Hand-over note: palletizing robot arm for a rental firm

I visited a firm that rents palletizing equipment to food and drink packers for their busy months. They want a floor-standing, four-axis palletizing robot arm that keeps its load level. Units change site every few weeks and are run by people with a day's training. Torn cables and crashes are their commonest repairs. Plan for 200 a year at a middle price.

What they need:
- Payload 180 kg, gripper included.
- At 2.9 m from the turning axis, the tool face reaches every height from 0.4 to 1.6 m above the floor.
- 120°/s turning on the base, 110°/s in the arm joints, 250°/s at the tool.
- Conveyor and pallets may stand anywhere round it, so no dead sector. The tool turns a full turn each way.
- Repeats within ±1 mm.
- If the base or an arm joint overruns at full speed and load, it ends on a mechanical stop, and only small parts are lost.
- Folded for the road: at most 2.3 m high, 1.8 m wide and 1,600 kg, without the cabinet.
- Dust and splashes: IP54.
- Supply 400 V three-phase, 8 kW.

What it must fit:
- Their floor frames: eight M20 bolts at (±335, ±253) and (±253, ±335) mm from the centre, and two 12 mm locating pins on one diagonal, 325 mm from both centrelines.
- Their grippers: ISO 9409-1-160-6-M10, 8 mm air hose, 8-pole M12 signal plug.
- Their control cabinets, whose leads end in two size 24B rectangular plugs.

We have our own machining, sheet-metal, welding, moulding, paint and assembly shops, and regular suppliers for castings, forgings, extrusions, rubber, electronics, heat treatment and drive parts.

---

**What the brief comes down to**

The load hangs level, so a vertical turning axis (J1), two arm movements (J2, J3) and a vertical tool axis (J4) are enough. The worst cases are 180 kg held at full stretch, the same load swung at 120°/s, and an overrun into a stop. Rental adds fork trucks, rough handling and repairs on site.

**Reach and the split of the load**

1. *Arm lengths.* The lower arm is 1,280 mm and the forearm 1,400. The shoulder stands 340 ahead of J1, and the flange 255 ahead of the wrist pivot. Greatest reach is 3.25 m. With the shoulder on J1's axis it would be 2.91 m, at one height only, so 1.6 m height at 2.9 m would be missed.

2. *Both arm drives at the shoulder.* A motor and reducer at the elbow would put about 80 kg there, and J2 would hold the payload over the 2.65 m from shoulder to wrist pivot: 180 × 9.81 × 2.65 = 4.7 kN m. Instead, a 565 mm crank and a rear link parallel to the lower arm move the forearm. J2 now sees 180 × 9.81 × 1.28 = 2.3 kN m of payload, and J3 180 × 9.81 × 1.40 = 2.5 kN m. The price is a shared limit: crank and lower arm stay between 25° and 160° apart, so the link keeps a lever of at least 565 × sin 160° = 193 mm.

3. *Levelling by rods.* A tilt motor at the wrist would add weight where it costs most. Two rods and a plate at the elbow hold the wrist level. They come no closer than 18° to dead centre. There the upper rod's lever is 150 mm, and the payload's 450 N m loads it with 3 kN.

**Drives and balancer**

4. *Reducers set the limits.* Cycloidal reducers with their own main bearings carry the joints.

| Axis | Ratio | Motor × ratio, rated | Reducer, rated / peak | Motor speed |
|---|---|---|---|---|
| J1 | 142.5 | 35 × 142.5 = 5.0 kN m | 4.0 / 10 kN m | 2,850 rpm |
| J2, J3 | 159 | 35 × 159 = 5.6 kN m | 4.45 / 11 kN m | 2,915 rpm |
| J4 | 82 | 9.5 × 82 = 780 N m | 660 / 1,900 N m | 3,417 rpm |

 The motors' peaks exceed the reducers', so the amplifiers must limit current. Each shoulder brake holds 72 × 159 = 11.4 kN m. Twelve M16 at 320 N m join each shoulder output to its link: about 125 kN each × 12 × 0.15 × 0.104 m = 23.4 kN m by friction, above the 11 kN m peak.

5. *A spring balancer for J2.* With the castings' weight J2 is asked for an estimated 7.6 kN m, more than its reducer's rating. Two nested springs give 36 N/mm. With the arm level they are squeezed 150 + 316 mm, so they pull 16.8 kN on a 278 mm lever and relieve 4.7 kN m. A larger drive would do it too, but would take more from an 8 kW supply.

6. *J3 has no balancer.* Payload and an estimated 70 kg of wrist take 250 × 9.81 × 1.4 = 3.4 kN m of its 4.45, before the forearm's own weight. Of the two shoulder drives it is the tighter.

**Structure and joints**

7. *Castings.* Base, turret, arms, crank, link, rods and levelling plate are ductile iron. At 200 a year a pattern pays. Arms and crank are cored boxes, which put iron where bending and twist need it; link, rods and plate are open channels. Walls are 10 mm in the lower arm, 9 in the forearm and 13 in the crank. The wrist is aluminium A356, as it rides at the arm's end.

8. *The elbow.* One shaft with a flange for each ear of the fork could not be slid in. Two trunnions of 42CrMo4 meet inside the forearm, and an M20 screw at 570 N m draws them together with about 180 kN. It clamps both taper bearings and a spacer, whose ground length sets the preload. The right trunnion has a 40 mm bore for cables.

9. *Link eyes.* All six use two 32008 taper bearings with a chosen shim, so play can be taken out. Four sit on flanged pins screwed into sockets, two in forks.

**A full turn that still has a stop**

10. *Trailing stop for J1.* A fixed block 40 mm thick and a 60 mm pin at 280 mm radius would end travel at ±170°. Here the pin pushes a slider that moves 55 mm either way, then meets a steel tube at ±181°. The swinging inertia is estimated at 3,650 kg m², so ½ × 3,650 × 2.09² = 8 kJ. The tube folds at about 130 kN over 58 mm, which takes 7.5 kJ, and friction takes the rest. A motor still driving adds up to 10 kN m × 58 / 280 = 2.1 kJ, and rotor and gears theirs, so the tube is too small.

11. *Polyurethane pads for the arms.* Six pads catch J2, J3 and the corner between crank and lower arm; each is first touched within 3° beyond the working limits. Five are bonded to screwed-on plates, the sixth straight to the crank.

**Cables kept inside where they can be**

12. Ten lines rise through a lined tube in J1. Each has at least 1.14 m free in the base, so half a turn twists it by 180 / 1.14 = 158°/m. The wrist's four lines run through the lower arm, come out for a short way to enter the elbow's bore, go on through the forearm, and cross the nose in a conduit. The shoulder motors' leads lie open beside the turret. Gland and trunnion bushes are slit, so the harness changes with its plugs on.

**Making**

- Large iron and aluminium bodies: sand cast with 1.2° draft, then milled and bored. The two arms' core windows get sheet covers.
- Pins, trunnions, collars, spacers and tool flange: turned; bearing seats and seal lands ground.
- Stop slider: cast in 42CrMo4, guide grooves milled.
- Covers, brackets and connector plate: laser-cut, bent where needed.
- Gaskets: die-cut. Pads: sawn from bar.
- Bought: motors, reducers, bearings, seals, springs' wire, connectors. The spur gears run at 16 m/s and need ground flanks, so they come from the reducer maker.

**Assembly and service**

1. Close the base below; press in the cable tube; fit crush tubes, slider and covers; bolt on J1's reducer and gear.
2. Lower the turret on; fit seal, liner and J1's motor.
3. Swing in the crank, then the lower arm; push in the shoulder reducers from outside, then adapters and motors.
4. Lower the forearm into the fork; fit the trunnions, tie screw and levelling plate.
5. Pin the rear link and lower rod; mount the bench-built wrist; pin the upper rod.
6. Close the balancer in a press and hang it with the lower arm upright.
7. Draw in the harness, close the connector plate, grease, and set zeros: J1 by a bracket and witness hole, the others by an 8 mm gauge pin.

In service, grease enters on each reducer's motor side and leaves by a plug on its output side. The encoder battery changes from outside.

**Check against the brief**

- Payload 180 kg: J2 holds at worst 6.6 − 3.1 = 3.5 kN m of its 4.45, with the arm 60° forward. J3's sum lacks the forearm's weight, and the castings' stress and fatigue aren't shown: both to be worked out, then J3's continuous duty to be tested.
- Reach: met. At 2.9 m the tool face goes from below 0.4 m up to 1.78 m.
- Speeds: the ratios give them within the motors' 3,000 and 4,000 rpm; with full load at full reach, to be tested.
- No dead sector: met, ±180°. Tool: met, ±360°.
- ±1 mm: to be tested, once the reducers' lost motion and the joints' play at full reach are summed.
- Overrun: missed at J1's tube and at two of the arms' six pads. Those on the crank and its dog take only about 0.2 and 0.3 kJ before iron shares the blow, and the payload alone brings ½ × 180 × (1.92 × 1.40)² = 0.65 kJ. Before crank, lower arm and turret are released, both must give way to replaceable stops that take the whole energy of arm, load and motor, which has still to be worked out. Their longer stroke may cost some travel close to the base. The other four need the same sum, and J1 a longer tube and trough, as a stiffer tube would overload pin and slider; then they are to be tested, the tube in a crush test. Castings must be inspected after any crash at speed.
- Folded height: met, 2.0 m with the lower arm fully back and the forearm level. Width: met, 1,572 mm over the motors.
- Mass: stated as 1,420 kg, which is about what the pieces as drawn add up to; an allowance of 1,230 would be 190 kg short. Within 1,600, to be weighed.
- IP54: to be tested.
- 8 kW: to be tested. The motors total 18.5 kW, and J2 and J3 lifting together at full speed can take at least (3.5 + 3.4) × 1.92 = 13 kW, so the controller must cap their joint power. A working cycle's draw has still to be worked out.
- Gripper: met, six M10 on 160 mm, 8 mm air, 8-pole M12. Cabinet: both 24B plugs fit; pin layout, amplifiers and encoder inputs to be checked with the firm. Floor frame: met, eight 22 mm holes and two 12 mm pin holes on its pattern. Four of the anchor holes are also tapped M24 × 2 for lifting; their 22 mm core still passes an M20.
- A day's training: to be tried with the firm's people. Torn cables: the leads beside the turret and the open loop at the elbow need guards, which aren't in the model yet.
- Middle price: not costed; quotes are needed before release.

Still open: J1 has no mechanical fence for a smaller range, J4 has no mechanical stop and needs one, or a cabinet limit, to save the gripper's hose and lead, and changing a folded tube under the turret must be tried on the first robot. Where a site's fence can't enclose the full swing of arm, gripper and load, no robot goes there until its cabinet holds J1 to a smaller range by a safety-rated limit, with the run-on inside the fence too: from full speed at least 8 kJ / 10 kN m = 0.8 rad, or 46°. Whether the firm's cabinets and J1's encoder are fit for such a limit is to be checked. The model still has J1's short tube and the old pads on the crank and its dog, not the longer tube and the replaceable stops, and lacks J1's safety-rated limit.

design.py (build123d, millimetres) builds the pieces and their assembly, and ends with product, the parts list, where each made piece names the folder of its shop programs. Its other words: bodies: what moves as one, the first standing still; joins: how the copies of a body hold; joints: a tree, each at 0 in the pose drawn; stops: copies that meet at the end of a range; loops: pins that close a linkage; couples: gears, screws, belts and cables; followers: pushed along until they touch; springs: their two ends; cables: drawn only; order: each copy with the way it comes from, and how far; show: about six seconds of the product at work; stands: false if it is held, hung or bolted down; mounted: what a wall, door or bench holds; pushed: stays until it is moved on; yearly: how many are made in a year; spec: the ratings, loads, sizes and flows of such a product; drives: what moves each axis; tools: tool points with their payload; unit: two parts of one bought reducer or screw. Part 1 of 5:

FILE: design.py
import math
from collections import namedtuple
from functools import cache

from build123d import *


# ---------------------------------------------------------------- axes and linkage
SHOULDER_X, SHOULDER_Z = -340, 745
LOWER_ARM, FOREARM, CRANK = 1280, 1400, 565
WRIST_OFFSET, FLANGE_DROP = 255, 185
LEAN, RISE = 40, 6.5  # as drawn: the lower arm back from upright, the forearm above level
TAIL_ANGLE = 3.2  # the tail stands above the forearm's line
FRONT_PIN = (-408, 269)  # upper levelling rod, from the elbow and from the wrist pivot
REAR_PIN = (425, 200)  # lower levelling rod, from the elbow and from the shoulder: 20 degrees off dead centre at J2's rear limit
LUG_HEIGHT = 285  # balancer foot above the shoulder
BALANCER_Y, ROD_SEAT_Y = -285, 194
J1_RANGE, J2_RANGE, J3_RANGE, J4_RANGE = (-180, 180), (-45, 90), (-120, 15.5), (-360, 360)
CORNER_MIN = 25  # least angle between crank and lower arm
OVERRUN = 1  # from the controller's limit to a buffer

DRAFT = 1.2  # of cast walls, from the parting
LEAD_IN = 1  # chamfer at the mouth of each seat, and on the open rims of a casting's machined faces
EDGE_BREAK = 0.4  # on the open edges of plates
SEAL_LEAD, SEAL_LEAD_ANGLE = 1.5, 30  # the gentler chamfer of a bore that takes an O-ring, a seal or the cable tube
SLIP, REDUCER_PLAY, PILOT_PLAY = 0.02, 0.03, 0.15  # taken off a shaft that slips into an H7 seat, off a reducer's ground pilots, and off a milled pilot
LIGHT_FIT, PRESS, TIGHT, SEAL_PRESS = 0.012, 0.04, 0.09, 0.3  # interference of a dowel, of a bearing's ring, of a turned piece, and of a seal's rubber
CORD, CORD_GROOVE = 3, (4, 2.4)  # O-rings; width and depth of their grooves
PITCH = {3: 0.5, 4: 0.7, 5: 0.8, 6: 1, 8: 1.25, 10: 1.5, 12: 1.75, 16: 2, 20: 2.5}
CLEAR = {3: 3.4, 4: 4.5, 6: 6.6, 8: 9, 10: 11, 12: 13.5, 16: 17.5, 20: 22}
HEAD = {3: (5.5, 2.5), 4: (7, 3), 6: (10, 5), 8: (13, 6), 10: (16, 8), 12: (18, 10), 16: (24, 14), 20: (30, 17)}  # ISO 4762: head, key
SINK_D = {6: 11, 8: 14, 10: 17.5}  # counterbores
CLAMP_HOLE = 6.6  # holes that hold a long casting on the machine's table

UP, DOWN = (0, 0, 1), (0, 0, -1)
LEFT, RIGHT = (0, -1, 0), (0, 1, 0)
REAR, FRONT = (1, 0, 0), (-1, 0, 0)
ON_BASE = (Align.CENTER, Align.CENTER, Align.MIN)
FLIP = Rot(180, 0, 0)

# ---------------------------------------------------------------- features that the pieces share
# A machined face of diameter pad, its bores (diameter, depth), a circlip groove (diameter, depth, width), and which of the bores have the gentle chamfer.
Seat = namedtuple("Seat", "at out pad steps groove gentle", defaults=[(), None, ()])
Hole = namedtuple("Hole", "at along d depth kind pitch", defaults=["drill", None])  # kind: drill, ream, tap, tap through


def polar(radius, angle, about=(0, 0)):
    return about[0] + radius * math.cos(math.radians(angle)), about[1] + radius * math.sin(math.radians(angle))


def spaced(count, first=0):
    return [first + 360 * k / count for k in range(count)]


def ring(radius, angles, z=0, about=(0, 0)):
    return [(*polar(radius, a, about), z) for a in angles]


def facing(at, out):
    return Plane(origin=at, z_dir=out).location


def side_frame(point, angle=0):
    """A frame in the arm's plane: X turned up by angle, Z toward the robot's left."""
    x, z = polar(1, angle)
    return Plane(origin=(point[0], 0, point[1]), x_dir=(x, 0, z), z_dir=LEFT).location


def turned(profile, arc=360):
    """The solid that a closed profile of (radius, z) sweeps about Z."""
    with BuildPart() as solid:
        with BuildSketch(Plane.XZ):
            Polygon(*profile, align=None)
        revolve(axis=Axis.Z, revolution_arc=arc)
    return solid.part


def stepped(outside, inside=(), edge=0.5):
    """The profile of a turned piece from its steps (diameter, from, to), in rising z, with the outer corners chamfered."""
    points = [(d / 2, z) for d, z0, z1 in outside for z in (z0, z1)]
    bottom, top = points[0][1], points[-1][1]
    bore = [(d / 2, z) for d, z0, z1 in (inside or [(0, bottom, top)]) for z in (z0, z1)]
    points += bore[::-1]
    profile = []
    for before, corner, after in zip(points[-1:] + points, points, points[1:] + points[:1]):
        a, b = Vector(*corner) - Vector(*before), Vector(*after) - Vector(*corner)
        size = min(edge, a.length / 2.5, b.length / 2.5)
        if size and corner[0] and a.cross(b).Z > 0:
            profile += [tuple(Vector(*corner) - a.normalized() * size)[:2], tuple(Vector(*corner) + b.normalized() * size)[:2]]
        else:
            profile.append(corner)
    return profile


def bored(seat):
    """What the machine takes out at a seat."""
    profile, top = [(0, 0.5)], 0
    for k, (d, depth) in enumerate(seat.steps):
        if k in seat.gentle:
            profile += [(d / 2 + SEAL_LEAD, 0.5)] * (k == 0) + [(d / 2 + SEAL_LEAD, top), (d / 2, top - SEAL_LEAD / math.tan(math.radians(SEAL_LEAD_ANGLE)))]
        else:
            profile += [(d / 2, top)] if k else [(d / 2 + LEAD_IN + 0.5, 0.5), (d / 2, -LEAD_IN)]
        if seat.groove and -top <= seat.groove[1] < depth:
            across, start, width = seat.groove
            profile += [(d / 2, -start), (across / 2, -start), (across / 2, -start - width), (d / 2, -start - width)]
        profile.append((d / 2, top := -depth))
    return facing(seat.at, seat.out) * turned([*profile, (0, top)])


def full_depth(hole):
    """How far tap or reamer goes: a tap runs two pitches past a through hole."""
    return hole.depth + (2 * (hole.pitch or PITCH[hole.d]) if hole.kind == "tap through" else 0)


def drill_size(hole):
    """Diameter and depth of the drill that makes a hole."""
    pitch = hole.pitch or PITCH.get(hole.d)
    if hole.kind.startswith("tap"):
        return round(hole.d - pitch + 0.01, 1), full_depth(hole) + 2 * pitch
    return (hole.d - 0.2, hole.depth) if hole.kind == "ream" else (hole.d, hole.depth)


def drilled(hole):
    d, depth = drill_size(hole)
    profile = [(0, -1), (hole.d / 2, -1), (hole.d / 2, full_depth(hole))]
    if hole.kind.startswith("tap"):
        profile += [(d / 2, full_depth(hole)), (d / 2, depth)]
    return facing(hole.at, hole.along) * turned([*profile, (0, depth + 0.3 * d)])


def mouth(at, along, d, depth):
    """A flat-bottomed counterbore."""
    return facing(at, along) * turned([(0, -1), (d / 2, -1), (d / 2, depth), (0, depth)])


def tube(outside, bore, z0, z1):
    return turned([(bore / 2, z0), (outside / 2, z0), (outside / 2, z1), (bore / 2, z1)])


def face_groove(at, d):
    """The groove for an O-ring of mean diameter d, in a face that looks up."""
    width, depth = CORD_GROOVE
    return Pos(*at) * tube(d + width, d - width, -depth, 1)


def rim_chamfer(d, start=0, end=360, width=LEAD_IN):
    """What breaks the outer rim of a round face that looks up, between two angles."""
    return Rot(0, 0, start) * turned([(d / 2 - 2 * width, width), (d / 2 + width / 2, -1.5 * width), (d / 2 + width / 2, width)], end - start)


def break_rims(seats):
    add([facing(s.at, s.out) * rim_chamfer(s.pad) for s in seats], mode=Mode.SUBTRACT)


def machine(seats=(), holes=()):
    """Takes seats and holes out of the piece that is being built."""
    for cuts in ([bored(s) for s in seats if s.steps], [drilled(h) for h in holes]):
        if cuts:
            add(cuts, mode=Mode.SUBTRACT)


def outline(stations, inset=0):
    """A smooth closed line, anticlockwise, round circles (x, y, radius; negative for a hollow) and through the points (x, y) between them."""
    marks = []
    for before, here, after in zip(stations[-1:] + stations, stations, stations[1:] + stations[:1]):
        if len(here) == 3:
            marks.append((Vector(*here[:2]), here[2] - inset))
        else:
            a, b = (Vector(*here) - Vector(*before[:2])).normalized(), (Vector(*after[:2]) - Vector(*here)).normalized()
            way = b if len(before) == 3 else a if len(after) == 3 else (a + b).normalized()
            marks.append((Vector(*here) + Vector(-way.Y, way.X) * inset, 0))
    runs = []
    for (p, r), (q, s) in zip(marks, marks[1:] + marks[:1]):
        way = (q - p).normalized().rotate(Axis.Z, math.degrees(math.asin((r - s) / (q - p).length)))
        out = Vector(way.Y, -way.X)
        runs.append((p + out * r, q + out * s, way))
    edges, points = [], []
    for k, (start, end, way) in enumerate(runs):
        if marks[k][1]:
            edges.append(Edge.make_tangent_arc(runs[k - 1][1], runs[k - 1][2], start))
            points, first = [start], way
        points.append(end)
        if marks[(k + 1) % len(marks)][1]:
            edges.append(Edge.make_line(*points) if len(points) == 2 else Edge.make_spline(points, [first, way]))
    return Wire(edges)


def flat(stations, inset=0):
    return Face(outline(stations, inset))


def slab(stations, half, inset=0, edge=0, parting=0):
    """A cast body on an outline, drafted both ways from its parting."""
    slope = math.tan(math.radians(DRAFT))
    solid = Solid.make_loft([Pos(0, 0, z) * outline(stations, inset + slope * abs(z - parting)) for z in (-half, parting, half)], ruled=True)
    return solid.fillet(edge, [e for e in solid.edges() if abs(e.center().Z) > half - 0.01]) if edge else solid


def pocket(stations, z0, z1, inset=0, draft=2, edge=0):
    """A drafted pocket or pad: the outline at z0, narrowing toward z1."""
    lean = abs(z1 - z0) * math.tan(math.radians(draft))
    solid = Solid.make_loft([Pos(0, 0, z0) * outline(stations, inset), Pos(0, 0, z1) * outline(stations, inset + lean)], ruled=True)
    return solid.fillet(edge, [e for e in solid.edges() if abs(e.center().Z - z1) < 0.01]) if edge else solid


def prism(stations, z0, z1, inset=0, edge=0):
    solid = Solid.extrude(Pos(0, 0, z0) * flat(stations, inset), (0, 0, z1 - z0))
    return solid.fillet(edge, [e for e in solid.edges() if abs(e.center().Z - (z0 + z1) / 2) > abs(z1 - z0) / 2 - 0.01]) if edge else solid


def boss(at, out, d, height, draft=2):
    """A drafted round boss whose face lies at at."""
    return facing(at, out) * turned([(0, 0), (d / 2, 0), (d / 2 + height * math.tan(math.radians(draft)), -height), (0, -height)])


def across(stations, y0, y1, inset=0, edge=0):
    """A body on an outline in X and Z, between two values of Y."""
    return Plane.XZ * prism(stations, -y1, -y0, inset, edge)


def oblong(x0, x1, y0, y1, radius):
    return [(x1 - radius, y0 + radius, radius), (x1 - radius, y1 - radius, radius), (x0 + radius, y1 - radius, radius), (x0 + radius, y0 + radius, radius)]


# ---------------------------------------------------------------- buffers and zero holes of the axes
BUFFER, BUFFER_PLATE, BUFFER_BOLTS = (60, 90, 29), 6.35, [(0, -28), (0, 28)]  # a pad of polyurethane, 55 Shore D, bonded to a steel plate that two M8 hold
BUFFER_ACCESS = 15
REAR_BUFFER, LONG_BUFFER = 35, 60  # thicker pads from the same bar: behind J2, and where the forearm is raised or stretched out
DOG_BUFFER = (36, 32, 10)  # bonded to the crank's dog, which lands on the right cheek's ledge with the forearm down
ZERO_PIN = 8  # J2, J3 and J4 stand as drawn when a gauge pin passes the reamed holes on both sides of the joint


def buffer_seat(point, angle, z):
    """The frame of a buffer on an edge of an outline; it faces along angle."""
    return Plane(origin=(*point, z), x_dir=(*polar(1, angle - 90), 0), z_dir=(*polar(1, angle), 0)).location


def under_buffer(point, angle, radius):
    """The two corners of an outline between which a buffer's seat lies."""
    return [(*polar(BUFFER[0] / 2 + 1, angle + side, polar(-radius, angle, point)), radius) for side in (-90, 90)]


def buffer_holes(seat, depth=14, kind="tap"):
    return [Hole(tuple((seat * Pos(*p)).position), tuple(-Plane(seat).z_dir), 8, depth, kind) for p in BUFFER_BOLTS]


# ---------------------------------------------------------------- bearings and pins
Taper = namedtuple("Taper", "bore outside width cone cup rollers angle lean corners")  # angle: the cup's raceway; lean: the rollers' axes
EYE_BEARING = Taper(40, 68, 19, 19, 14.5, 22, 13.856, 12.358, (1, 1))  # 32008
WRIST_BEARING = Taper(60, 110, 23.75, 22, 19, 19, 14.931, 13.126, (2, 1.5))  # 30212
ELBOW_BEARING = Taper(80, 140, 28.25, 26, 22, 21, 15.996, 14.195, (2.5, 2))  # 30216
Bearing = namedtuple("Bearing", "bore outside width")
PLATE_BEARING = Bearing(60, 110, 36.5)  # 3212-2RS
STUB_BEARING = Bearing(40, 80, 28)  # BS2-2208-2RS
PIN_D, COLLAR_D, SOCKET_DEPTH, PIN_HEAD = 40, 50, 14, 5
EYE_R, EYE_HALF, EYE_CLIP, EYE_GROOVE = 52, 30, 2.5, (71, 2.65)
EYE_STACK = 2 * EYE_BEARING.width + EYE_CLIP
PIN_GRIP = 54  # from the seat's face to the pin's head
COLLAR = PIN_GRIP - EYE_STACK
LONG_COLLAR = PIN_GRIP - STUB_BEARING.width
EYE_MID = COLLAR + EYE_STACK / 2  # from the seat's face to the middle of an eye
STUB_MID = LONG_COLLAR + STUB_BEARING.width / 2
STUB_GROOVE = (83.5, 2.65)
FORK_GAP, FORK_HALF = 36, 61  # half sizes of the forks that take the rear link
PIN_THREAD, PIN_JOURNAL = 28, PIN_D - 0.01


def pin_socket(at, out, pad=64):
    return Seat(at, out, pad, [(PIN_D, SOCKET_DEPTH)])


def pin_thread(seat, through=0):
    floor = Vector(seat.at) - Vector(seat.out) * SOCKET_DEPTH
    return Hole(tuple(floor), tuple(-Vector(seat.out)), 16, through or PIN_THREAD, "tap through" if through else "tap")


def eye_seats(x):
    groove = (EYE_GROOVE[0], EYE_HALF - EYE_GROOVE[1] / 2, EYE_GROOVE[1])
    return [Seat((x, 0, EYE_HALF), UP, 0, [(EYE_BEARING.outside - PRESS, 2 * EYE_HALF - 1.5)], groove), Seat((x, 0, -EYE_HALF), DOWN, 0, [(EYE_BEARING.outside + 0.4, 2)])]


def fork_seats(x, y):
    return [Seat((x, y, FORK_HALF), UP, 0, [(COLLAR_D, FORK_HALF + EYE_MID), (PIN_D, 2 * FORK_HALF + 1)]), Seat((x, y, -FORK_HALF), DOWN, 66, [(PIN_D, 2)])]


# ---------------------------------------------------------------- motors and reducers
Motor = namedtuple("Motor", "square flange length notch cap cap_length spigot spigot_length bolt_circle bolt shaft shaft_length key key_at plug_at plugs")  # plugs: diameter and place of the power and the signal plug
BIG_MOTOR = Motor(180, 18, 328, 33, 100, 68, 114.3, 3, 200, 12, 35, 79, (10, 8, 50, 5, 0.5), 44, 215, ((46, -33), (28, 12)))  # key: width, height, length, depth in the shaft, chamfer
SMALL_MOTOR = Motor(130, 12, 193, 21, 72, 47, 110, 5, 145, 8, 22, 58, (6, 6, 28, 3.5, 0.3), 40, 105, ((22, -3), (22, 31)))
MOTOR_BOLT_ANGLES = spaced(4, 45)
SHAFT_SHOULDER, SHAFT_STEP, DRAW_THREAD = 4, 10, 28  # a shaft's shoulder: ahead of the flange, and larger by; the M12 in a large motor's shaft, to DIN 332

# J1: the reducer's case is the neck between base and turret
DECK_Z, TURRET_Z, NECK_R = 275, 405, 210
J1_HUB_R, J1_HUB_PILOT, J1_CASE_PILOT, J1_SLEEVE_TOP = 165, 200, 344, 412
J1_HUB_BOLTS, J1_CASE_BOLTS = ring(135, spaced(16, 11.25)), ring(192, [*range(-20, 37, 8), *range(152, 209, 8)])
J1_MODULE, J1_PINION_TEETH, J1_GEAR_TEETH, J1_REDUCER_RATIO = 4, 26, 65, 57
J1_MOTOR_ANGLE, J1_MOTOR_TURN, J1_PAD_Z = -68, 45, 570
J1_MOTOR_AT = polar(J1_MODULE * (J1_PINION_TEETH + J1_GEAR_TEETH) / 2, J1_MOTOR_ANGLE)
J1_MOTOR_ORING, J4_MOTOR_ORING = 128, 120  # mean diameters
J1_GEAR_Z, J1_GEAR_WIDTH, J1_GEAR_BOLTS = 426, 32, ring(62, spaced(6))
TUBE_D, TUBE_SEAT, TUBE_BORE = 80, 76, 69.85
DOWEL_D, DOWEL_LENGTH, DOWEL_LAND, DOWEL_PLAY = 10, 24, 2, 0.1  # one diamond dowel clocks the output of each reducer, and leaves the centring to the pilot
J1_DOWEL, RV_DOWEL, J4_DOWEL = (135, 0), (-104, 0), (53, 0)
GREASE_WAY, J1_WAYS, RV_WAYS = 8, ring(92, spaced(3, 90)), ring(60, spaced(3, 60))

# J2 and J3: z of a reducer runs from its output face toward its motor
RV_LENGTH, RV_BODY, RV_FLANGE, RV_OUTPUT, RV_FLANGE_Z, RV_RATIO = 112, 284, 325, 250, (62, 87), 159
RV_CASE_BOLTS, RV_OUTPUT_BOLTS, RV_BOLT_SEAT = ring(152.5, spaced(16, 11.25)), ring(104, spaced(12, 15)), 84
J2_OUTPUT, J3_OUTPUT, MOTOR_FACE = 124, 182, 390  # from the robot's middle plane
INPUT_D, INPUT_GEAR_D, INPUT_END, INPUT_WEB = 50, 44, 50, 38
RV_ORING, RV_ROOM, RV_ROOM_DEPTH = 236, 150, 3  # the output's O-ring, and the room in the link that gathers the old grease

# J4: z from the wrist pivot's height
J4_OUTPUT_Z, J4_LENGTH, J4_BODY, J4_FLANGE, J4_FLANGE_Z, J4_REDUCER_RATIO = -112, 74, 160, 190, (50, 66), 41
J4_CASE_BOLTS, J4_OUTPUT_BOLTS, J4_GEAR_BOLTS = ring(87.5, spaced(12, 15)), ring(38, spaced(8, 22.5)), ring(21, spaced(6))
J4_MODULE, J4_PINION_TEETH, J4_GEAR_TEETH, J4_GEAR_Z, J4_GEAR_WIDTH = 2.5, 36, 72, -34, 18
J4_MOTOR_ANGLE, J4_OUTPUT_PILOT, J4_OUTPUT_ORING = -97, 36, 50
J4_MOTOR_AT = polar(J4_MODULE * (J4_PINION_TEETH + J4_GEAR_TEETH) / 2, J4_MOTOR_ANGLE)


def dowel_hole(point, z, along):
    return Hole((*point, z), along, DOWEL_D, DOWEL_LENGTH / 2 + 1, "ream")


def drain_holes(angle, radius, z, face):
    """The old grease leaves a shoulder reducer's output face by a hole in the link, and by one from the hub's rim, which a plug closes."""
    inward, start = (*polar(-1, angle), 0), RV_ROOM / 2 - 10
    return [Hole((*polar(start, angle), face), DOWN if face > z else UP, GREASE_WAY, abs(face - z)), Hole((*polar(radius, angle), z), inward, GREASE_WAY, radius - start),
            Hole((*polar(radius, angle), z), inward, 10, 12, "tap", 1)]


# ---------------------------------------------------------------- base
BASE_HALF, BASE_CORNER, BASE_EDGE, BASE_CROWN, BASE_RELIEF = 425, 180, 35, 56, 3
ANCHOR_FAR, ANCHOR_NEAR = 335, 253
PEDESTAL_TOP, PEDESTAL_WALL, DECK_THICK = DECK_Z - 3, 12, 30
ROOF, RIB_THICK, RIB_START, RIB_ANGLES = 18, 12, 70, spaced(8, 22.5)  # deep ribs take the tilting moment from the deck to the walls
PEDESTAL = [(291, 125, 16), (100, 283, 140)]  # a quarter of its top: corners and their radii
PEDESTAL_FLARE = 1.175  # at the floor
BOX_HALF, BOX_TOP, BOX_FRONT, BOX_REAR, BOX_SLOPE, BOX_WALL, BOX_REAR_WALL = 175, 333, 345, 586, 15, 7, 14.5
BOX_BLEND = 70  # the pedestal flows into the box's sides
OPENING, OPENING_CORNER = (280, 230), 20  # in the box's rear face
PANEL_BOLTS = [(x, y) for x in (-154, 0, 154) for y in (-130, 0, 130) if x or y]
EARTH_LUG, EARTH_LUG_THICK = (-127, -20, -12), 13  # in the opening
HATCH_Z, HATCH_WALL, HATCH_SHEET, HATCH_D, HATCH_BOLTS = 36, 8, 2.28, 400, ring(212, spaced(8, 22.5))  # the floor of the room, and its core opening
BRACKET_BOLTS = [(400, -22), (440, -22)]
BOX_MID = BOX_TOP / 2
PANEL = Plane(origin=(BOX_REAR - BOX_MID * math.tan(math.radians(BOX_SLOPE)), 0, BOX_MID), x_dir=RIGHT, z_dir=(math.cos(math.radians(BOX_SLOPE)), 0, math.sin(math.radians(BOX_SLOPE))))
FOOT_PADS = [(sx * 300, sy * 300) for sx in (-1, 1) for sy in (-1, 1)]
FOOT_PAD_D = 150
BASE_RIM, CORNER_SOLID, FOOT_BRIDGE = 14, 255, 70  # each foot runs at full depth into the plate's rim, and by a bridge into the pedestal's wall: the foot's riser feeds both
BASE_SEATS = [Seat((0, 0, DECK_Z), UP, 2 * J1_HUB_R + 4, [(J1_HUB_PILOT, 6), (TUBE_SEAT, DECK_THICK + 2)], gentle=(1,))]
# J1's stop trails, so that the axis keeps its full turn: a pin under the turret pushes a slider along two covers, and its lug runs in the trough under them onto a buffer.
# The buffer is a steel tube that folds: 130 kN and the slider's friction, over 58 mm, take the 8 kJ of full speed, load and reach. It is changed after a crash.
# Pin, slider, covers and trough bear the 200 kN at which the first fold starts
STOP_R, STOP_PIN_D, STOP_PIN_DROP, STOP_SOCKET, STOP_BOSS = 280, 60, 38, (55, 70), (100, 80)
SLIDER, FINGER, FINGER_ROOT, LUG_ROOT, FINGER_TOP = (62, 280), 40, 30, 10, TURRET_Z - 4  # width and length; the thickness of finger and lug
SLIDER_WEB, SLIDER_LIP, SLIDER_SPINE, SLIDER_PLAY = 42, 13, 44, 0.5
STOP_BUFFER = (50.8, 3.175, 80)  # diameter, wall, length
STOP_TRAVEL = round(STOP_R * math.sin(math.radians(OVERRUN)) + (STOP_PIN_D + FINGER) / 2)
TROUGH, TROUGH_CORNER, TROUGH_WALL = (SLIDER[0] + 4, FINGER + 2 * (STOP_TRAVEL + STOP_BUFFER[2])), 4, 13
TROUGH_OUTSIDE, TROUGH_FLOOR, TROUGH_TOP, TROUGH_RAIL = (126, 330), 216, 290, 42
RAIL_FEED = oblong(J1_HUB_R - 25, STOP_R - TROUGH[0] / 2 - 8, -30, 30, 8)  # the deck keeps its thickness up to the front rail, and feeds it
TROUGH_BOLT_X, TROUGH_BOLT_YS = 46, range(-120, 121, 48)
TROUGH_BOLTS = [(STOP_R + side * TROUGH_BOLT_X, y) for side in (-1, 1) for y in TROUGH_BOLT_YS]
STOP_BUFFER_SCREW = 12  # from the tube's far end; its hole also starts the first fold
STOP_BUFFER_BOLTS = [(STOP_R, side * (TROUGH[1] / 2 - STOP_BUFFER_SCREW)) for side in (-1, 1)]
DRAIN_Z, DRAIN_Y = 248, 290  # J1's old grease leaves on the far side
J1_DRAIN = [Hole((0, 85, DECK_Z), DOWN, 12, DECK_Z - DRAIN_Z), Hole((0, DRAIN_Y, DRAIN_Z), LEFT, 18, DRAIN_Y - 85), Hole((0, DRAIN_Y, DRAIN_Z), LEFT, 20, 20, "tap", 1.5)]
BASE_DOWEL = dowel_hole(J1_DOWEL, DECK_Z, DOWN)
FLOOR_DOWELS = [Hole((side * 325, side * 325, 0), UP, 12, 20, "ream") for side in (-1, 1)]  # locate the robot on its bed
ANCHORS = [Hole((sx * a, sy * b, BASE_EDGE), DOWN, CLEAR[20], BASE_EDGE + 2) for sx in (-1, 1) for sy in (-1, 1) for a, b in ((ANCHOR_FAR, ANCHOR_NEAR), (ANCHOR_NEAR, ANCHOR_FAR))]
HUB_HOLES = [Hole((x, y, DECK_Z), DOWN, 16, DECK_THICK + 4, "tap through") for x, y, _ in J1_HUB_BOLTS]
BASE_FEET = [Seat((*p, 0), DOWN, FOOT_PAD_D) for p in FOOT_PADS]
BASE_HOLES = [
    *ANCHORS[::2],
    *[hole._replace(d=24, kind="tap through", pitch=2) for hole in ANCHORS[1::2]],  # one hole at each corner is tapped M24 x 2, for lifting points or fork brackets
    *HUB_HOLES,
    *J1_DRAIN,
    *[Hole((*p, TROUGH_TOP), DOWN, 12, 24, "tap") for p in TROUGH_BOLTS],
    *[Hole((*p, TROUGH_FLOOR), DOWN, 6, TROUGH_WALL, "tap through") for p in STOP_BUFFER_BOLTS],
    Hole((STOP_R + STOP_BUFFER[0] / 2, BOX_HALF, TROUGH_FLOOR + 4), LEFT, 6, BOX_HALF - TROUGH[1] / 2 + 1),  # drains the trough
    *[Hole(tuple(PANEL.from_local_coords(p)), tuple(-PANEL.z_dir), 6, 16, "tap through") for p in PANEL_BOLTS],
    *[Hole((*p, BOX_TOP), DOWN, 6, BOX_WALL + 2, "tap through") for p in BRACKET_BOLTS],
    Hole(tuple(PANEL.from_local_coords(EARTH_LUG)), tuple(-PANEL.z_dir), 6, EARTH_LUG_THICK, "tap through"),
    *[Hole((x, y, HATCH_Z), UP, 6, HATCH_WALL, "tap through") for x, y, _ in HATCH_BOLTS],
]


def box_half(z):
    return BOX_HALF + 3 - 0.021 * z


def pedestal_section(z, inset=0):
    """With the neck that joins it to the connector box."""
    grow = PEDESTAL_FLARE + (1 - PEDESTAL_FLARE) * z / PEDESTAL_TOP
    (x1, y1, small), (x2, y2, large) = ((x * grow, y * grow, radius) for x, y, radius in PEDESTAL)
    neck = box_half(z)
    half = [(BOX_FRONT + 40, neck), (x1 + (x2 - x1) * (neck - y1) / (y2 - y1), neck), (x2, y2), (-x2, y2), (-x1, y1)]
    with BuildSketch(Plane.XY.offset(z)) as section:
        Polygon(*half, *[(x, -y) for x, y in half[::-1]], align=None)
        if inset:
            offset(amount=-inset, kind=Kind.INTERSECTION)
        fillet(section.vertices().sort_by(Axis.X)[6:8], BOX_BLEND + inset)
        fillet(section.vertices().sort_by(Axis.X)[2:6], large)
        fillet(section.vertices().sort_by(Axis.X)[:2], small)
    return section.sketch


def box_body(wall=0, rear=0):
    slope = math.tan(math.radians(BOX_SLOPE))
    with BuildPart() as box:
        for z in (BASE_RELIEF + wall, BOX_TOP - wall):
            with BuildSketch(Plane.XY.offset(z)):
                front = BOX_FRONT + wall - 0.03 * (BOX_TOP - z)
                with Locations(((front + BOX_REAR - rear - slope * z) / 2, 0)):
                    RectangleRounded(BOX_REAR - rear - slope * z - front, 2 * (box_half(z) - wall), 5)
        loft(ruled=True)
    return box.part


def centred(size, radius, x=0):
    return oblong(x - size[0] / 2, x + size[0] / 2, -size[1] / 2, size[1] / 2, radius)


def trough():
    """It is cast to size, and so are the notches in its ends, through which the slider's ends pass."""
    return pocket(centred(TROUGH, TROUGH_CORNER, STOP_R), TROUGH_FLOOR, TROUGH_TOP + 5, draft=-DRAFT) + pocket(centred((TROUGH[0] + 3, 2 * BOX_HALF), 1, STOP_R), PEDESTAL_TOP, TROUGH_TOP + 5, draft=-DRAFT)


@cache
def base_skin():
    """Plate, pedestal and connector box, with the pads that are machined."""
    with BuildPart() as skin:
        with BuildSketch(Plane.XY.offset(BASE_RELIEF)):
            RectangleRounded(2 * BASE_HALF, 2 * BASE_HALF, BASE_CORNER)
        extrude(amount=BASE_EDGE - BASE_RELIEF, taper=2)
        fillet(skin.edges().group_by(Axis.Z)[-1], 6)
        with BuildPart() as crown:
            for z, half, corner in ((BASE_EDGE, BASE_HALF - 9, BASE_CORNER - 9), (BASE_CROWN, 335, 190)):
                with BuildSketch(Plane.XY.offset(z)):
                    RectangleRounded(2 * half, 2 * half, corner)
            loft(ruled=True)
            for turn in spaced(4):
                add(Rot(0, 0, turn) * pocket([(470, 236, 10), (470, 470, 10), (236, 470, 10), (216, 290, 10), (290, 216, 10)], BASE_EDGE - 1, BASE_CROWN + 2, draft=-8), mode=Mode.SUBTRACT)
        with BuildPart() as pedestal:
            loft([pedestal_section(BASE_EDGE - 5), pedestal_section(PEDESTAL_TOP)], ruled=True)
            fillet(pedestal.edges().group_by(Axis.Z)[-1], 6)
        add(box_body())
        add(pocket(centred(TROUGH_OUTSIDE, 8, STOP_R), TROUGH_TOP, PEDESTAL_TOP - 14, draft=-DRAFT))
        add(pocket(oblong(BOX_FRONT - 12, BOX_FRONT + 12, 20 - BOX_HALF, BOX_HALF - 20, 4), TROUGH_TOP - 3, PEDESTAL_TOP - 14, draft=-DRAFT))
        add(trough(), mode=Mode.SUBTRACT)
        add([boss(s.at, s.out, s.pad, 8, 20) for s in BASE_SEATS + BASE_FEET])
    return skin.part


@cache
def base_room():
    """The room in pedestal and box, with its openings below and to the rear, and the relief under the plate."""
    under_deck = DECK_Z - DECK_THICK
    with BuildPart() as room:
        loft([pedestal_section(-5, PEDESTAL_WALL), pedestal_section(PEDESTAL_TOP - ROOF, PEDESTAL_WALL)], ruled=True)
        fillet(room.edges().group_by(Axis.Z)[-1], 10)
        add(boss((0, 0, under_deck), DOWN, 2 * J1_HUB_R - 10, 14, 60), mode=Mode.SUBTRACT)
        with BuildSketch(Plane.XY.offset(-5)):
            RectangleRounded(2 * (BASE_HALF - BASE_RIM), 2 * (BASE_HALF - BASE_RIM), BASE_CORNER - BASE_RIM)
            with Locations(*FOOT_PADS):
                Circle(FOOT_PAD_D / 2 + 8, mode=Mode.SUBTRACT)
            with PolarLocations(0, 4):
                with Locations((CORNER_SOLID, CORNER_SOLID)):
                    Rectangle(BASE_CORNER, BASE_CORNER, align=Align.MIN, mode=Mode.SUBTRACT)
                    Rectangle(BASE_CORNER, FOOT_BRIDGE, rotation=45, mode=Mode.SUBTRACT)
        extrude(amount=28)
        for turn in spaced(4):
            add(Rot(0, 0, turn) * pocket(oblong(250, 372, -195, 195, 20), 22, BASE_EDGE, draft=55))
        add(box_body(BOX_WALL, BOX_REAR_WALL))
        add(pocket(centred((TROUGH[0] + 2 * TROUGH_WALL + 4, 2 * BOX_HALF + 20), 14, STOP_R), PEDESTAL_TOP, TROUGH_FLOOR - TROUGH_WALL, draft=DRAFT, edge=10), mode=Mode.SUBTRACT)
        add(pocket(centred((TROUGH_OUTSIDE[0] - 12, 2 * BOX_HALF + 30), 14, STOP_R), PEDESTAL_TOP, TROUGH_TOP - TROUGH_RAIL, draft=DRAFT, edge=4), mode=Mode.SUBTRACT)
        add(pocket(RAIL_FEED, PEDESTAL_TOP, under_deck, draft=3), mode=Mode.SUBTRACT)
        for turn in RIB_ANGLES:
            with BuildSketch(Plane.XZ.rotated((0, 0, turn))):
                Polygon((RIB_START, DECK_Z), (RIB_START, under_deck - 12), (300, HATCH_Z + 4), (350, HATCH_Z + 4), (350, DECK_Z), align=None)
            extrude(amount=RIB_THICK / 2, both=True, mode=Mode.SUBTRACT)
        add(pocket(oblong(-17, 17, 66, BASE_HALF, 12), PEDESTAL_TOP, DRAIN_Z - 17, draft=3), mode=Mode.SUBTRACT)
        with BuildSketch(Plane.XY.offset(HATCH_Z)):
            Rectangle(2 * BASE_HALF - 10, 2 * BASE_HALF - 10)
            Circle(HATCH_D / 2, mode=Mode.SUBTRACT)
        extrude(amount=HATCH_WALL, mode=Mode.SUBTRACT)
        with Locations((BASE_HALF - 11.5, 0, BASE_RELIEF)):
            Box(13, 2 * BOX_HALF + 10, HATCH_Z, align=ON_BASE, mode=Mode.SUBTRACT)
        with BuildSketch(PANEL.offset(-25)):
            RectangleRounded(*OPENING, OPENING_CORNER)
        extrude(amount=27)
        x, y, z = EARTH_LUG
        add(PANEL * prism(oblong(-BOX_HALF, x + 12, y - 12, y + 12, 8), z - EARTH_LUG_THICK, z), mode=Mode.SUBTRACT)
    return room.part


def make_base():
    with BuildPart() as base:
        add(base_skin())
        add(base_room(), mode=Mode.SUBTRACT)
        machine(BASE_SEATS, [*BASE_HOLES, BASE_DOWEL, *FLOOR_DOWELS])
    return base.part


# ---------------------------------------------------------------- turret
FLOOR_R, FLOOR_BOTTOM, FLOOR_TOP, DOME_R, DOME_TOP = 303, TURRET_Z + 3, 450, 160, 490
CHEEK_IN, CHEEK_OUT, DISC_R, DISC_SEAT, DISC_FACE = 146, 240, 205, 224, 248
SHOULDER = (SHOULDER_X, SHOULDER_Z)
LUG = (SHOULDER_X, SHOULDER_Z + LUG_HEIGHT)
ROD_FOOT = (SHOULDER_X + REAR_PIN[0], SHOULDER_Z + REAR_PIN[1])
CHIN = (-364, FLOOR_BOTTOM + 6, 6)
LEFT_CHEEK = [CHIN, (-48, FLOOR_BOTTOM + 6, 6), (*SHOULDER, DISC_R)]
RIGHT_CHEEK = [(-60, FLOOR_BOTTOM + 6, 6), (-200, 780, 70), (-285, 905, 52), (-432, 960, -48), (-505, 862, 48), (-548, 846, 12), (-330, 735, 203), CHIN]
RIGHT_LINER = [(-60, FLOOR_BOTTOM + 6, 6), (*SHOULDER, 197), (-515, 864, -10), (-548, 846, 12), (-330, 735, 203), CHIN]
LINER_THICK, LUG_R, HORN_TOP = 29, 58, 1084
# The casting stands on the flat tops of horn and lug to be machined
ROD_HORN = [(115, FLOOR_BOTTOM + 16, 10), (*ROD_FOOT, 48), (66, HORN_TOP - 8, 8), (-70, HORN_TOP - 8, 8), (-140, 1000, -40), (-270, 925, 25), (-200, 740, -22), (-125, FLOOR_BOTTOM + 16, 10)]
# The tall window ends in a full round above the dome; the sill under it ties the right cheek to the floor's rear screws
HORN_WINDOWS = [[(1.5, 595, 68.5), (35, 840, 35), (-2, 1010, 35), (-32, 895, 35)], [(-110, 830, 14), (-110, 918, 14), (-186, 914, 14)]]
LUG_OUTLINE = [(-232, 900, 8), (-160, 985, -92), (*LUG, LUG_R), (-418, 915, 8), (-260, 880, 8)]
LUG_Y = (-232, -188)
FRONT_WALL = [CHIN, (-250, FLOOR_BOTTOM + 6, 6), (-250, 426, 6), (-340, 444, -12), (-412, 526, 5), (-437, 526, 5)]
WALL_TOP, WALL_BLEND = (-410, 530), 40  # the rear edge of the front wall's top, and its blend into the left cheek
BUMP, BUMP_HALF = [(-383, 436, 4), (-432, 516, 4), (-498, 489, 4)], 47
# Where the buffers lie and which way they face: J2 forward, J2 back, and J3 with the forearm raised
REAR_PAD, CRANK_BELLY, CRANK_EYE_R = (215, -120), 9, 58  # the arm's pad; the slope of the crank's underside, which touches its eye
FRONT_FACING, REAR_FACING = 90 + math.degrees(math.atan2(BUMP[1][1] - BUMP[2][1], BUMP[1][0] - BUMP[2][0])), 180 + J2_RANGE[0] - OVERRUN
CRANK_LOWEST = TAIL_ANGLE - J3_RANGE[1] - OVERRUN
POST_FACING = 90 + CRANK_LOWEST + CRANK_BELLY
FRONT_STOP = polar(BUMP[2][2], FRONT_FACING, polar(BUFFER[0] / 2 - 3, FRONT_FACING - 90, BUMP[2]))
REAR_STOP = polar(REAR_PAD[1] - REAR_BUFFER - BUFFER_PLATE, REAR_FACING, polar(REAR_PAD[0], REAR_FACING - 90, SHOULDER))
POST_STOP = polar(-CRANK_EYE_R - 2 - LONG_BUFFER - BUFFER_PLATE, POST_FACING, polar(-92, POST_FACING - 90, polar(CRANK, CRANK_LOWEST, SHOULDER)))
REAR_STOP_Y, POST_Y = -92, 52
TURRET_BUFFERS = [Plane.XZ.location * buffer_seat(*seat) for seat in ((FRONT_STOP, FRONT_FACING, 0), (REAR_STOP, REAR_FACING, -REAR_STOP_Y), (POST_STOP, POST_FACING, -POST_Y))]
# The anvil of J2's rear buffer stands on a buttress that goes down to the floor, and an ear as thick as the cheek ties it to the reducer's ring
ANVIL = [under_buffer(REAR_STOP, REAR_FACING, 4)[0], (*polar(-20, REAR_FACING, polar(80, REAR_FACING + 90, REAR_STOP)), 20), (-216, 600, -100), (-92, FLOOR_TOP - 2, 4), (-56, FLOOR_TOP - 2, 4), (108, 620, -200), (-74, 762, 30)]
ANVIL_EAR = [(-72, 776, 10), (-105, 830, -32), (-175, 830, 10), (-165, 660, 10), (-108, 630, 10), (-92, 728, 30)]
PEDESTAL_HALF, PEDESTAL_Z = 145, 545
KNEE = [(-72, FLOOR_TOP, 4), (-12, FLOOR_TOP, 4), (-12, PEDESTAL_Z - 7, 4), (-50, PEDESTAL_Z + 20, -24), (-90, PEDESTAL_Z + 44, 4)]  # joins the left cheek to the pedestal of J1's motor
KNEE_POCKET, KNEE_POCKET_Y = oblong(-58, -10, FLOOR_TOP - 6, PEDESTAL_Z - 30, 16), (-226, -168)  # opens into the pedestal's hollow
CHEEK_POCKET = [(-352, 465, 14), (-98, 465, 14), (-165, 720, 14), (-455, 640, 14)]
RING_COLLAR, CHEEK_WEB = DISC_R + 20, 16  # the left ring reaches out under the web, beyond the seat of the adapter's disc
STOP_POST = [*under_buffer(POST_STOP, POST_FACING, 3), (POST_STOP[0] - 33, FLOOR_TOP - 4, 3), (POST_STOP[0] + 33, FLOOR_TOP - 4, 3)]
LEDGE_STOP, LEDGE_HALF, LEDGE_DEPTH, LEDGE_Y = (-537, 852), 19, 50, 106  # the liner's ledge reaches in under the crank's dog
LEDGE = [*[(LEDGE_STOP[0] + side * (LEDGE_HALF - 2), LEDGE_STOP[1] - 2, 2) for side in (1, -1)], (LEDGE_STOP[0], LEDGE_STOP[1] - LEDGE_DEPTH + 12, 12)]
ARM_ZERO, CRANK_ZERO = (370, -40), (238, 14)  # the gauge pins' holes in arm and crank
ARM_ANGLE, CRANK_ANGLE = 90 - LEAN, TAIL_ANGLE - RISE
ADAPTER_BOLT_R, ADAPTER_SINK, SCREW_CAP, CAP_PRESS = 182, 12, 3.7, 0.2  # flush caps hide the left adapter's screws
LEFT_ADAPTER_ANGLES, RIGHT_ADAPTER_ANGLES = spaced(8, 22.5), spaced(8, 40)
J2_SEAT, J3_SEAT = J2_OUTPUT + RV_FLANGE_Z[0], J3_OUTPUT + RV_FLANGE_Z[0]
LUG_SEAT_Y = BALANCER_Y + STUB_MID


def on_cheek(x, z, y):
    return SHOULDER_X + x, y, SHOULDER_Z + z


TURRET_UNDER = [Seat((0, 0, TURRET_Z), DOWN, 2 * NECK_R + 4, [(J1_CASE_PILOT, 6)]), Seat((-STOP_R, 0, TURRET_Z), DOWN, STOP_BOSS[0], [STOP_SOCKET])]  # the second takes the stop's pin
TURRET_TOP = [Seat((0, 0, DOME_TOP), UP, 0, [(100, 11), (TUBE_D + 6, 25)]), Seat((*J1_MOTOR_AT, J1_PAD_Z), UP, 0, [(BIG_MOTOR.spigot, 10)])]
TURRET_LEFT = [Seat(on_cheek(0, 0, -DISC_SEAT), LEFT, 2 * DISC_R + 4, [(RV_FLANGE + 6, DISC_SEAT - J2_SEAT), (RV_BODY, DISC_SEAT - CHEEK_IN + 1)], gentle=(1,)), pin_socket((LUG[0], LUG_SEAT_Y, LUG[1]), LEFT)]
TURRET_RIGHT = [Seat(on_cheek(0, 0, J3_SEAT), RIGHT, 384, [(RV_BODY, 42)], gentle=(0,)), pin_socket((ROD_FOOT[0], ROD_SEAT_Y, ROD_FOOT[1]), RIGHT)]
OPEN_RIM = [(17, 54), (118, 211)]  # where the left ring's rim lies open beside the adapter's disc, behind and ahead of the lug
J1_SPOT, SPOT_D = FLOOR_TOP - 2, 22
GLAND_BOLTS, WITNESS = ring(58, spaced(3, 0)), (FLOOR_R - 3, -42, 429)
FLOOR_CLAMP_HOLES = [Hole(p, DOWN, CLAMP_HOLE, 24) for p in ring(255, (-20, -5, 10, 25, 154, 166, 194, 206), FLOOR_TOP)]
TURRET_HOLES = [
    *[Hole(on_cheek(*polar(ADAPTER_BOLT_R, a), -DISC_SEAT), RIGHT, 8, 18, "tap") for a in LEFT_ADAPTER_ANGLES],
    *[Hole((x, y, TURRET_Z), UP, 14.5, FLOOR_TOP - TURRET_Z) for x, y, _ in J1_CASE_BOLTS],
    *[Hole(on_cheek(x, z, -J2_SEAT), RIGHT, 12, 24, "tap") for x, z, _ in RV_CASE_BOLTS],
    *[Hole(on_cheek(x, z, J3_SEAT), LEFT, 12, 24, "tap") for x, z, _ in RV_CASE_BOLTS],
    *[Hole(on_cheek(*polar(ADAPTER_BOLT_R, a), J3_SEAT), LEFT, 8, 18, "tap") for a in RIGHT_ADAPTER_ANGLES],
    *[Hole((*polar(BIG_MOTOR.bolt_circle / 2, a + J1_MOTOR_TURN, J1_MOTOR_AT), J1_PAD_Z), DOWN, 12, 26, "tap") for a in MOTOR_BOLT_ANGLES],
    pin_thread(TURRET_LEFT[1], LUG_Y[1] - LUG_SEAT_Y - SOCKET_DEPTH + 1),
    pin_thread(TURRET_RIGHT[1], ROD_SEAT_Y - CHEEK_IN - SOCKET_DEPTH),
    *[Hole((x, y, DOME_TOP), DOWN, 6, 14, "tap") for x, y, _ in GLAND_BOLTS],
    Hole(WITNESS, FRONT, 4, 3),
    *[Hole(on_cheek(*polar(y, angle + 90, polar(x, angle)), ROD_SEAT_Y - 3), LEFT, ZERO_PIN, 44, "ream") for (x, y), angle in ((ARM_ZERO, ARM_ANGLE), (CRANK_ZERO, CRANK_ANGLE))],
    *[hole for seat in TURRET_BUFFERS for hole in buffer_holes(seat)],
    *[Hole((x, y, HORN_TOP), DOWN, 12, 22, "tap") for x, y in ((-45, 170), (LUG[0], sum(LUG_Y) / 2))],  # for eyebolts
    Hole((*polar(120, -22), DOME_TOP), DOWN, 10, 26, "tap through", 1),
]

@cache
def turret_body():
    """The turret before its seats are bored."""
    with BuildPart() as body:
        with Locations((0, 0, FLOOR_BOTTOM)):
            Cylinder(FLOOR_R, FLOOR_TOP - FLOOR_BOTTOM, align=ON_BASE)
            with Locations(Rot(0, 0, J1_MOTOR_ANGLE) * Pos(285, 0)):
                Box(200, 2 * PEDESTAL_HALF, PEDESTAL_Z - FLOOR_BOTTOM, align=ON_BASE)
            Cylinder(FLOOR_R, 200, align=ON_BASE, mode=Mode.INTERSECT)
        fillet(body.edges().group_by(Axis.Z)[-1], 4)
        add(boss((0, 0, DOME_TOP), UP, 2 * DOME_R, DOME_TOP - FLOOR_TOP + 2, 10))
        add(Pos(*J1_MOTOR_AT) * Rot(0, 0, J1_MOTOR_TURN) * prism(centred([BIG_MOTOR.square] * 2, 14), FLOOR_TOP - 5, J1_PAD_Z))
        add(across(LEFT_CHEEK, -CHEEK_OUT, -CHEEK_IN, edge=3))
        add(across(RIGHT_LINER, CHEEK_IN, CHEEK_IN + LINER_THICK))
        add(across(RIGHT_CHEEK, CHEEK_IN + LINER_THICK, CHEEK_OUT))
        add(across(LEDGE, LEDGE_Y, CHEEK_IN + 2))
        add(across(FRONT_WALL, -CHEEK_IN - 10, CHEEK_IN + 10))
        with BuildPart():
            with BuildSketch(Plane.YZ.offset(WALL_TOP[0])):
                with Locations((WALL_BLEND - CHEEK_IN - 1, WALL_TOP[1] + WALL_BLEND)):
                    Rectangle(WALL_BLEND + 5, WALL_BLEND + 5, align=Align.MAX)
                    Circle(WALL_BLEND, mode=Mode.SUBTRACT)
            extrude(amount=-2 * WALL_BLEND)
            add(across(LEFT_CHEEK, -CHEEK_OUT, 0, 1), mode=Mode.INTERSECT)
        add([across(BUMP, -BUMP_HALF, BUMP_HALF), across(KNEE, -CHEEK_OUT + 4, -CHEEK_IN - 4)])
        add([across(ANVIL, -CHEEK_IN - 2, REAR_STOP_Y + BUMP_HALF), across(ANVIL_EAR, -DISC_SEAT + 3, -CHEEK_IN), across(STOP_POST, POST_Y - BUMP_HALF, POST_Y + BUMP_HALF)])
        add(across(LUG_OUTLINE, *LUG_Y, edge=3))
        add(across(ROD_HORN, CHEEK_IN + 4, ROD_SEAT_Y - 3, edge=4))
        with Locations((0, 0, HORN_TOP)):
            Box(1000, 1000, 20, align=ON_BASE, mode=Mode.SUBTRACT)
        add([boss(s.at, s.out, s.pad, 16, 3) for s in (TURRET_LEFT[1], TURRET_RIGHT[1])])
        add([boss(s.at, s.out, s.pad, 6, 3) for s in (TURRET_UNDER[0], TURRET_RIGHT[0])])
        # the gear room, the pinion's well and the reducer's clearance
        add(turned([(0, TURRET_Z - 1), (143, TURRET_Z - 1), (141, 462), (137, 466), (0, 466)]), mode=Mode.SUBTRACT)
        with Locations((*J1_MOTOR_AT, J1_GEAR_Z - 7)):
            Cylinder(60, J1_PAD_Z - 9 - J1_GEAR_Z + 7, align=ON_BASE, mode=Mode.SUBTRACT)
        add(facing(on_cheek(0, 0, CHEEK_IN), RIGHT) * turned([(0, -1), (145, -1), (145, 12), (163, 12), (169, 18), (169, 52), (164, 57), (0, 57)]), mode=Mode.SUBTRACT)
        # pockets that keep the walls even
        add([across(stations, CHEEK_IN - 1, ROD_SEAT_Y + 1) for stations in HORN_WINDOWS], mode=Mode.SUBTRACT)
        add(across(KNEE_POCKET, *KNEE_POCKET_Y), mode=Mode.SUBTRACT)
        for radius, y0, y1 in ((RING_COLLAR, -CHEEK_OUT + CHEEK_WEB, -CHEEK_IN), (DISC_R - 3, CHEEK_IN + CHEEK_WEB, CHEEK_OUT + 1)):
            with BuildSketch(Plane.XZ.offset(-y1)) as hollow:
                add(flat(CHEEK_POCKET))
                with Locations(SHOULDER):
                    Circle(radius, mode=Mode.SUBTRACT)
                fillet([v for v in hollow.vertices() if abs(math.dist((v.X, v.Y), SHOULDER) - radius) < 0.01], 10)
            extrude(amount=y1 - y0, mode=Mode.SUBTRACT)
        with BuildPart(mode=Mode.SUBTRACT):
            add(turned([(222, TURRET_Z), (292, TURRET_Z), (290, 432), (225, 432)]))
            with Locations(Rot(0, 0, J1_MOTOR_ANGLE) * Pos(262, 0, TURRET_Z)):
                Box(132, 2 * PEDESTAL_HALF - 22, PEDESTAL_Z - 11 - TURRET_Z, align=ON_BASE)
            add(turned([(223, TURRET_Z), (291.5, TURRET_Z), (291, PEDESTAL_Z), (226, PEDESTAL_Z)]), mode=Mode.INTERSECT)
            with Locations((*J1_MOTOR_AT, TURRET_Z - 1)):
                Cylinder(73, J1_PAD_Z - TURRET_Z, align=ON_BASE, mode=Mode.SUBTRACT)
        add(boss(TURRET_UNDER[1].at, DOWN, *STOP_BOSS, 0))
    return body.part


def disc_seat():
    """Where the left adapter's disc is let into the cheek."""
    return bored(Seat(on_cheek(0, 0, -CHEEK_OUT), LEFT, 0, [(TURRET_LEFT[0].pad, CHEEK_OUT - DISC_SEAT)]))


def make_turret():
    with BuildPart() as turret:
        add(turret_body())
        machine(TURRET_UNDER + TURRET_TOP + TURRET_LEFT + TURRET_RIGHT, FLOOR_CLAMP_HOLES)
        add([disc_seat(), face_groove(TURRET_TOP[1].at, J1_MOTOR_ORING), *[mouth((x, y, FLOOR_TOP), DOWN, SPOT_D, FLOOR_TOP - J1_SPOT) for x, y, _ in J1_CASE_BOLTS]], mode=Mode.SUBTRACT)
        break_rims(TURRET_UNDER + TURRET_LEFT[1:] + TURRET_RIGHT)
        add([side_frame(SHOULDER) * Pos(0, 0, DISC_SEAT) * rim_chamfer(2 * DISC_R, *arc) for arc in OPEN_RIM], mode=Mode.SUBTRACT)
        machine(holes=TURRET_HOLES)
    return turret.part


# ---------------------------------------------------------------- shoulder adapters: z = 0 is the face that lies on the cheek
NECK_HALF = 92
NECK_TOP = centred([2 * NECK_HALF - 2] * 2, 5)
Adapter = namedtuple("Adapter", "seat dish room pilot angles")
LEFT_ADAPTER = Adapter(DISC_SEAT, [(DISC_R, 0), (DISC_R - 0.5, 21), (DISC_R - 3, DISC_FACE - DISC_SEAT)], [], (0, J2_OUTPUT + RV_LENGTH - DISC_SEAT + 1), LEFT_ADAPTER_ANGLES)
RIGHT_ADAPTER = Adapter(J3_SEAT, [(191, 0), (190.5, 13), (174, 13), (173, 42), (152, 63)], [(167, -1), (166, 39), (79, 39)],
                        (39, J3_OUTPUT + RV_LENGTH - J3_SEAT + 1), [-a for a in RIGHT_ADAPTER_ANGLES])
SEAL_WALL = (16, 34)  # below the motor's face


def adapter_seats(side):
    top = MOTOR_FACE - side.seat
    return [Seat((0, 0, top), UP, 0, [(BIG_MOTOR.spigot, SEAL_WALL[0]), (72, SEAL_WALL[0] + 9), (INPUT_D + 8, SEAL_WALL[1] + 1)], gentle=(1,)),
            Seat((0, 0, side.pilot[0]), DOWN, 0, [(RV_BODY, side.pilot[1] - side.pilot[0])], gentle=(0,))]


def adapter_holes(side):
    top = MOTOR_FACE - side.seat
    bolts = [Hole(p, UP, CLEAR[8], side.dish[2][1] + 1) for p in ring(ADAPTER_BOLT_R, side.angles)]
    grease = Hole((NECK_HALF, 0, top - 55), FRONT, 10, 24, "tap through", 1)
    return [*bolts, *[Hole(p, DOWN, 12, 26, "tap") for p in ring(BIG_MOTOR.bolt_circle / 2, MOTOR_BOLT_ANGLES, top)], grease]


def adapter_sinks(side):
    return ring(ADAPTER_BOLT_R, side.angles, side.dish[-1][1]) if side is LEFT_ADAPTER else []


def adapter_rims(side):
    """The face that lies on the cheek, and on the right that of the bolts' flange."""
    return [Seat((0, 0, z), out, 2 * r) for (r, z), out in zip(side.dish, (DOWN, UP) if side is RIGHT_ADAPTER else (DOWN,))]


def adapter_skin(side):
    top = MOTOR_FACE - side.seat
    with BuildPart() as skin:
        add(turned([(0, 0), *side.dish, (0, side.dish[-1][1])]))
        add(pocket(NECK_TOP, top, side.dish[-1][1] - 1, draft=-DRAFT))
        fillet([e for e in skin.edges() if abs(e.center().Z - side.dish[-1][1]) < 0.01 and e.bounding_box().diagonal < 250], 3)
    return skin.part


def adapter_room(side):
    top = MOTOR_FACE - side.seat - SEAL_WALL[1]
    return turned([(0, -1), *(side.room or [(80, -1)]), (76, top - 8), (68, top), (0, top)])


def make_adapter(side):
    with BuildPart() as adapter:
        add(adapter_skin(side))
        chamfer(adapter.edges().group_by(Axis.Z)[-1], LEAD_IN)
        break_rims(adapter_rims(side))
        add(adapter_room(side), mode=Mode.SUBTRACT)
        machine(adapter_seats(side), adapter_holes(side))
        for point in adapter_sinks(side):
            add(mouth(point, DOWN, SINK_D[8], ADAPTER_SINK), mode=Mode.SUBTRACT)
    return adapter.part


def make_left_adapter():
    return make_adapter(LEFT_ADAPTER)


def make_right_adapter():
    return make_adapter(RIGHT_ADAPTER)


# ---------------------------------------------------------------- core openings in the arms' right sides, and their covers
WINDOW_HALF, WINDOW_R, COVER_SIZE, COVER_THICK, COVER_BOLTS = 35, 32, (176, 90), 1.9, [(-78, 0), (78, 0)]
Clip = namedtuple("Clip", "d centre screw end")  # a cable clip: its bundle's diameter and height, and from there to its screw and to its legs' end
SMALL_CLIP, CONDUIT_CLIP, GUIDE_CLIP, LARGE_CLIP = (Clip(d, d / 2 + 2.8, d / 2 + 10, d / 2 + 17.5) for d in (22, 28, 32, 40))
CLIP_LEGS = 2.2
POST, POST_HOLE, GROMMET_HOLE = 10, 8.7, 40  # the self-clinching post that carries a clip
COVER_POST = Hole((0, SMALL_CLIP.screw, COVER_THICK), DOWN, POST_HOLE, COVER_THICK + 1)


def window(x, y, angle=0):
    return [(*polar(side * WINDOW_HALF, angle, (x, y)), WINDOW_R) for side in (-1, 1)]


def cover_seat(x, y, half, angle=0, taper=0):
    return Pos(x, y, -half) * Rot(0, taper, 0) * Rot(0, 0, angle) * FLIP


def cover_holes(seats, wall):
    return [Hole(tuple((seat * Pos(*p)).position), tuple(-Plane(seat).z_dir), 6, wall + 0.5, "tap through") for seat in seats for p in COVER_BOLTS]


def cover_blank(opening=0):
    with BuildSketch() as blank:
        SlotOverall(*COVER_SIZE)
        with Locations(*COVER_BOLTS):
            Circle(CLEAR[6] / 2, mode=Mode.SUBTRACT)
        if opening:
            Circle(opening / 2, mode=Mode.SUBTRACT)
    return blank.sketch


def make_window_cover():
    with BuildPart() as cover:
        extrude(cover_blank(), amount=COVER_THICK)
        machine(holes=[COVER_POST])
    return cover.part


def make_outlet_cover():
    with BuildPart() as cover:
        extrude(cover_blank(GROMMET_HOLE), amount=COVER_THICK)
    return cover.part


# ---------------------------------------------------------------- lower arm: X from the shoulder to the elbow, Y forward, Z to the left
ARM_HALF, ARM_WALL, ARM_HUB_R, ARM_HUB_RIGHT, ARM_STEP = 140, 10, 137, 95, (235, 335)
ARM_OUTLINE = [(0, 0, ARM_HUB_R), (265, -96), (430, -76), (700, -56), (950, -58), (1150, -74), (LOWER_ARM, 0, 92),
               (1230, 119), (1130, 164), (1000, 199), (800, 219), (620, 224), (430, 219), (300, 209), (190, 189), (90, 165)]
ELBOW_FORK, FORK_ROOT = 99, 1092
ARM_WINDOWS = [(520, 85), (880, 85)]  # the cables leave by the upper one
ARM_COVERS = [cover_seat(*at, ARM_HALF) for at in ARM_WINDOWS]
HUB_SLOT_Z = (-8, 40)
REAR_PAD_HALF, PAD_RIB = 42, 16  # a rib inside backs the pad that meets J2's rear buffer
STOP_PAD = (166, 130, 40, 20)  # along the arm, length, width, height
FRONT_RIB_X, FRONT_RIB_THICK = 153, 8  # a web inside leads from the pad that meets J2's front buffer to the hub's flange
FRONT_RIB = [(200, -ARM_HUB_RIGHT), (200, ARM_HALF), (-15, ARM_HALF), (158, -ARM_HUB_RIGHT)]
ARM_STOP, ARM_FACING = (895, -63), -94  # the seat of the buffer that the forearm's tail meets when the arm is stretched out
ARM_BUFFER = buffer_seat(ARM_STOP, ARM_FACING, 0)
TRUNNION_FLANGE, TRUNNION_SEAT, TRUNNION_LAND, TRUNNION_BOLTS = 156, 132, 100, ring(65, spaced(8, 22.5))
ELBOW_SHIM = 0.46  # under each trunnion's flange, as drawn; it is chosen at assembly to fill the gap, so that the screws don't bend the fork
EAR_SEAT = TRUNNION_SEAT - ELBOW_SHIM
ARM_LEFT = [Seat((0, 0, ARM_HALF), UP, 0, [(RV_OUTPUT, ARM_HALF - J2_OUTPUT), (RV_ROOM, ARM_HALF - J2_OUTPUT + RV_ROOM_DEPTH)]),
            Seat((LOWER_ARM, 0, ARM_HALF), UP, 0, [(TRUNNION_FLANGE + 2, ARM_HALF - EAR_SEAT), (TRUNNION_LAND, ARM_HALF - ELBOW_FORK + 1)], gentle=(1,))]
ARM_RIGHT = [ARM_LEFT[1]._replace(at=(LOWER_ARM, 0, -ARM_HALF), out=DOWN)]
ARM_DOWEL, ARM_DRAIN = dowel_hole(RV_DOWEL, J2_OUTPUT, DOWN), drain_holes(240, ARM_HUB_R - 2, J2_OUTPUT - 16, J2_OUTPUT)
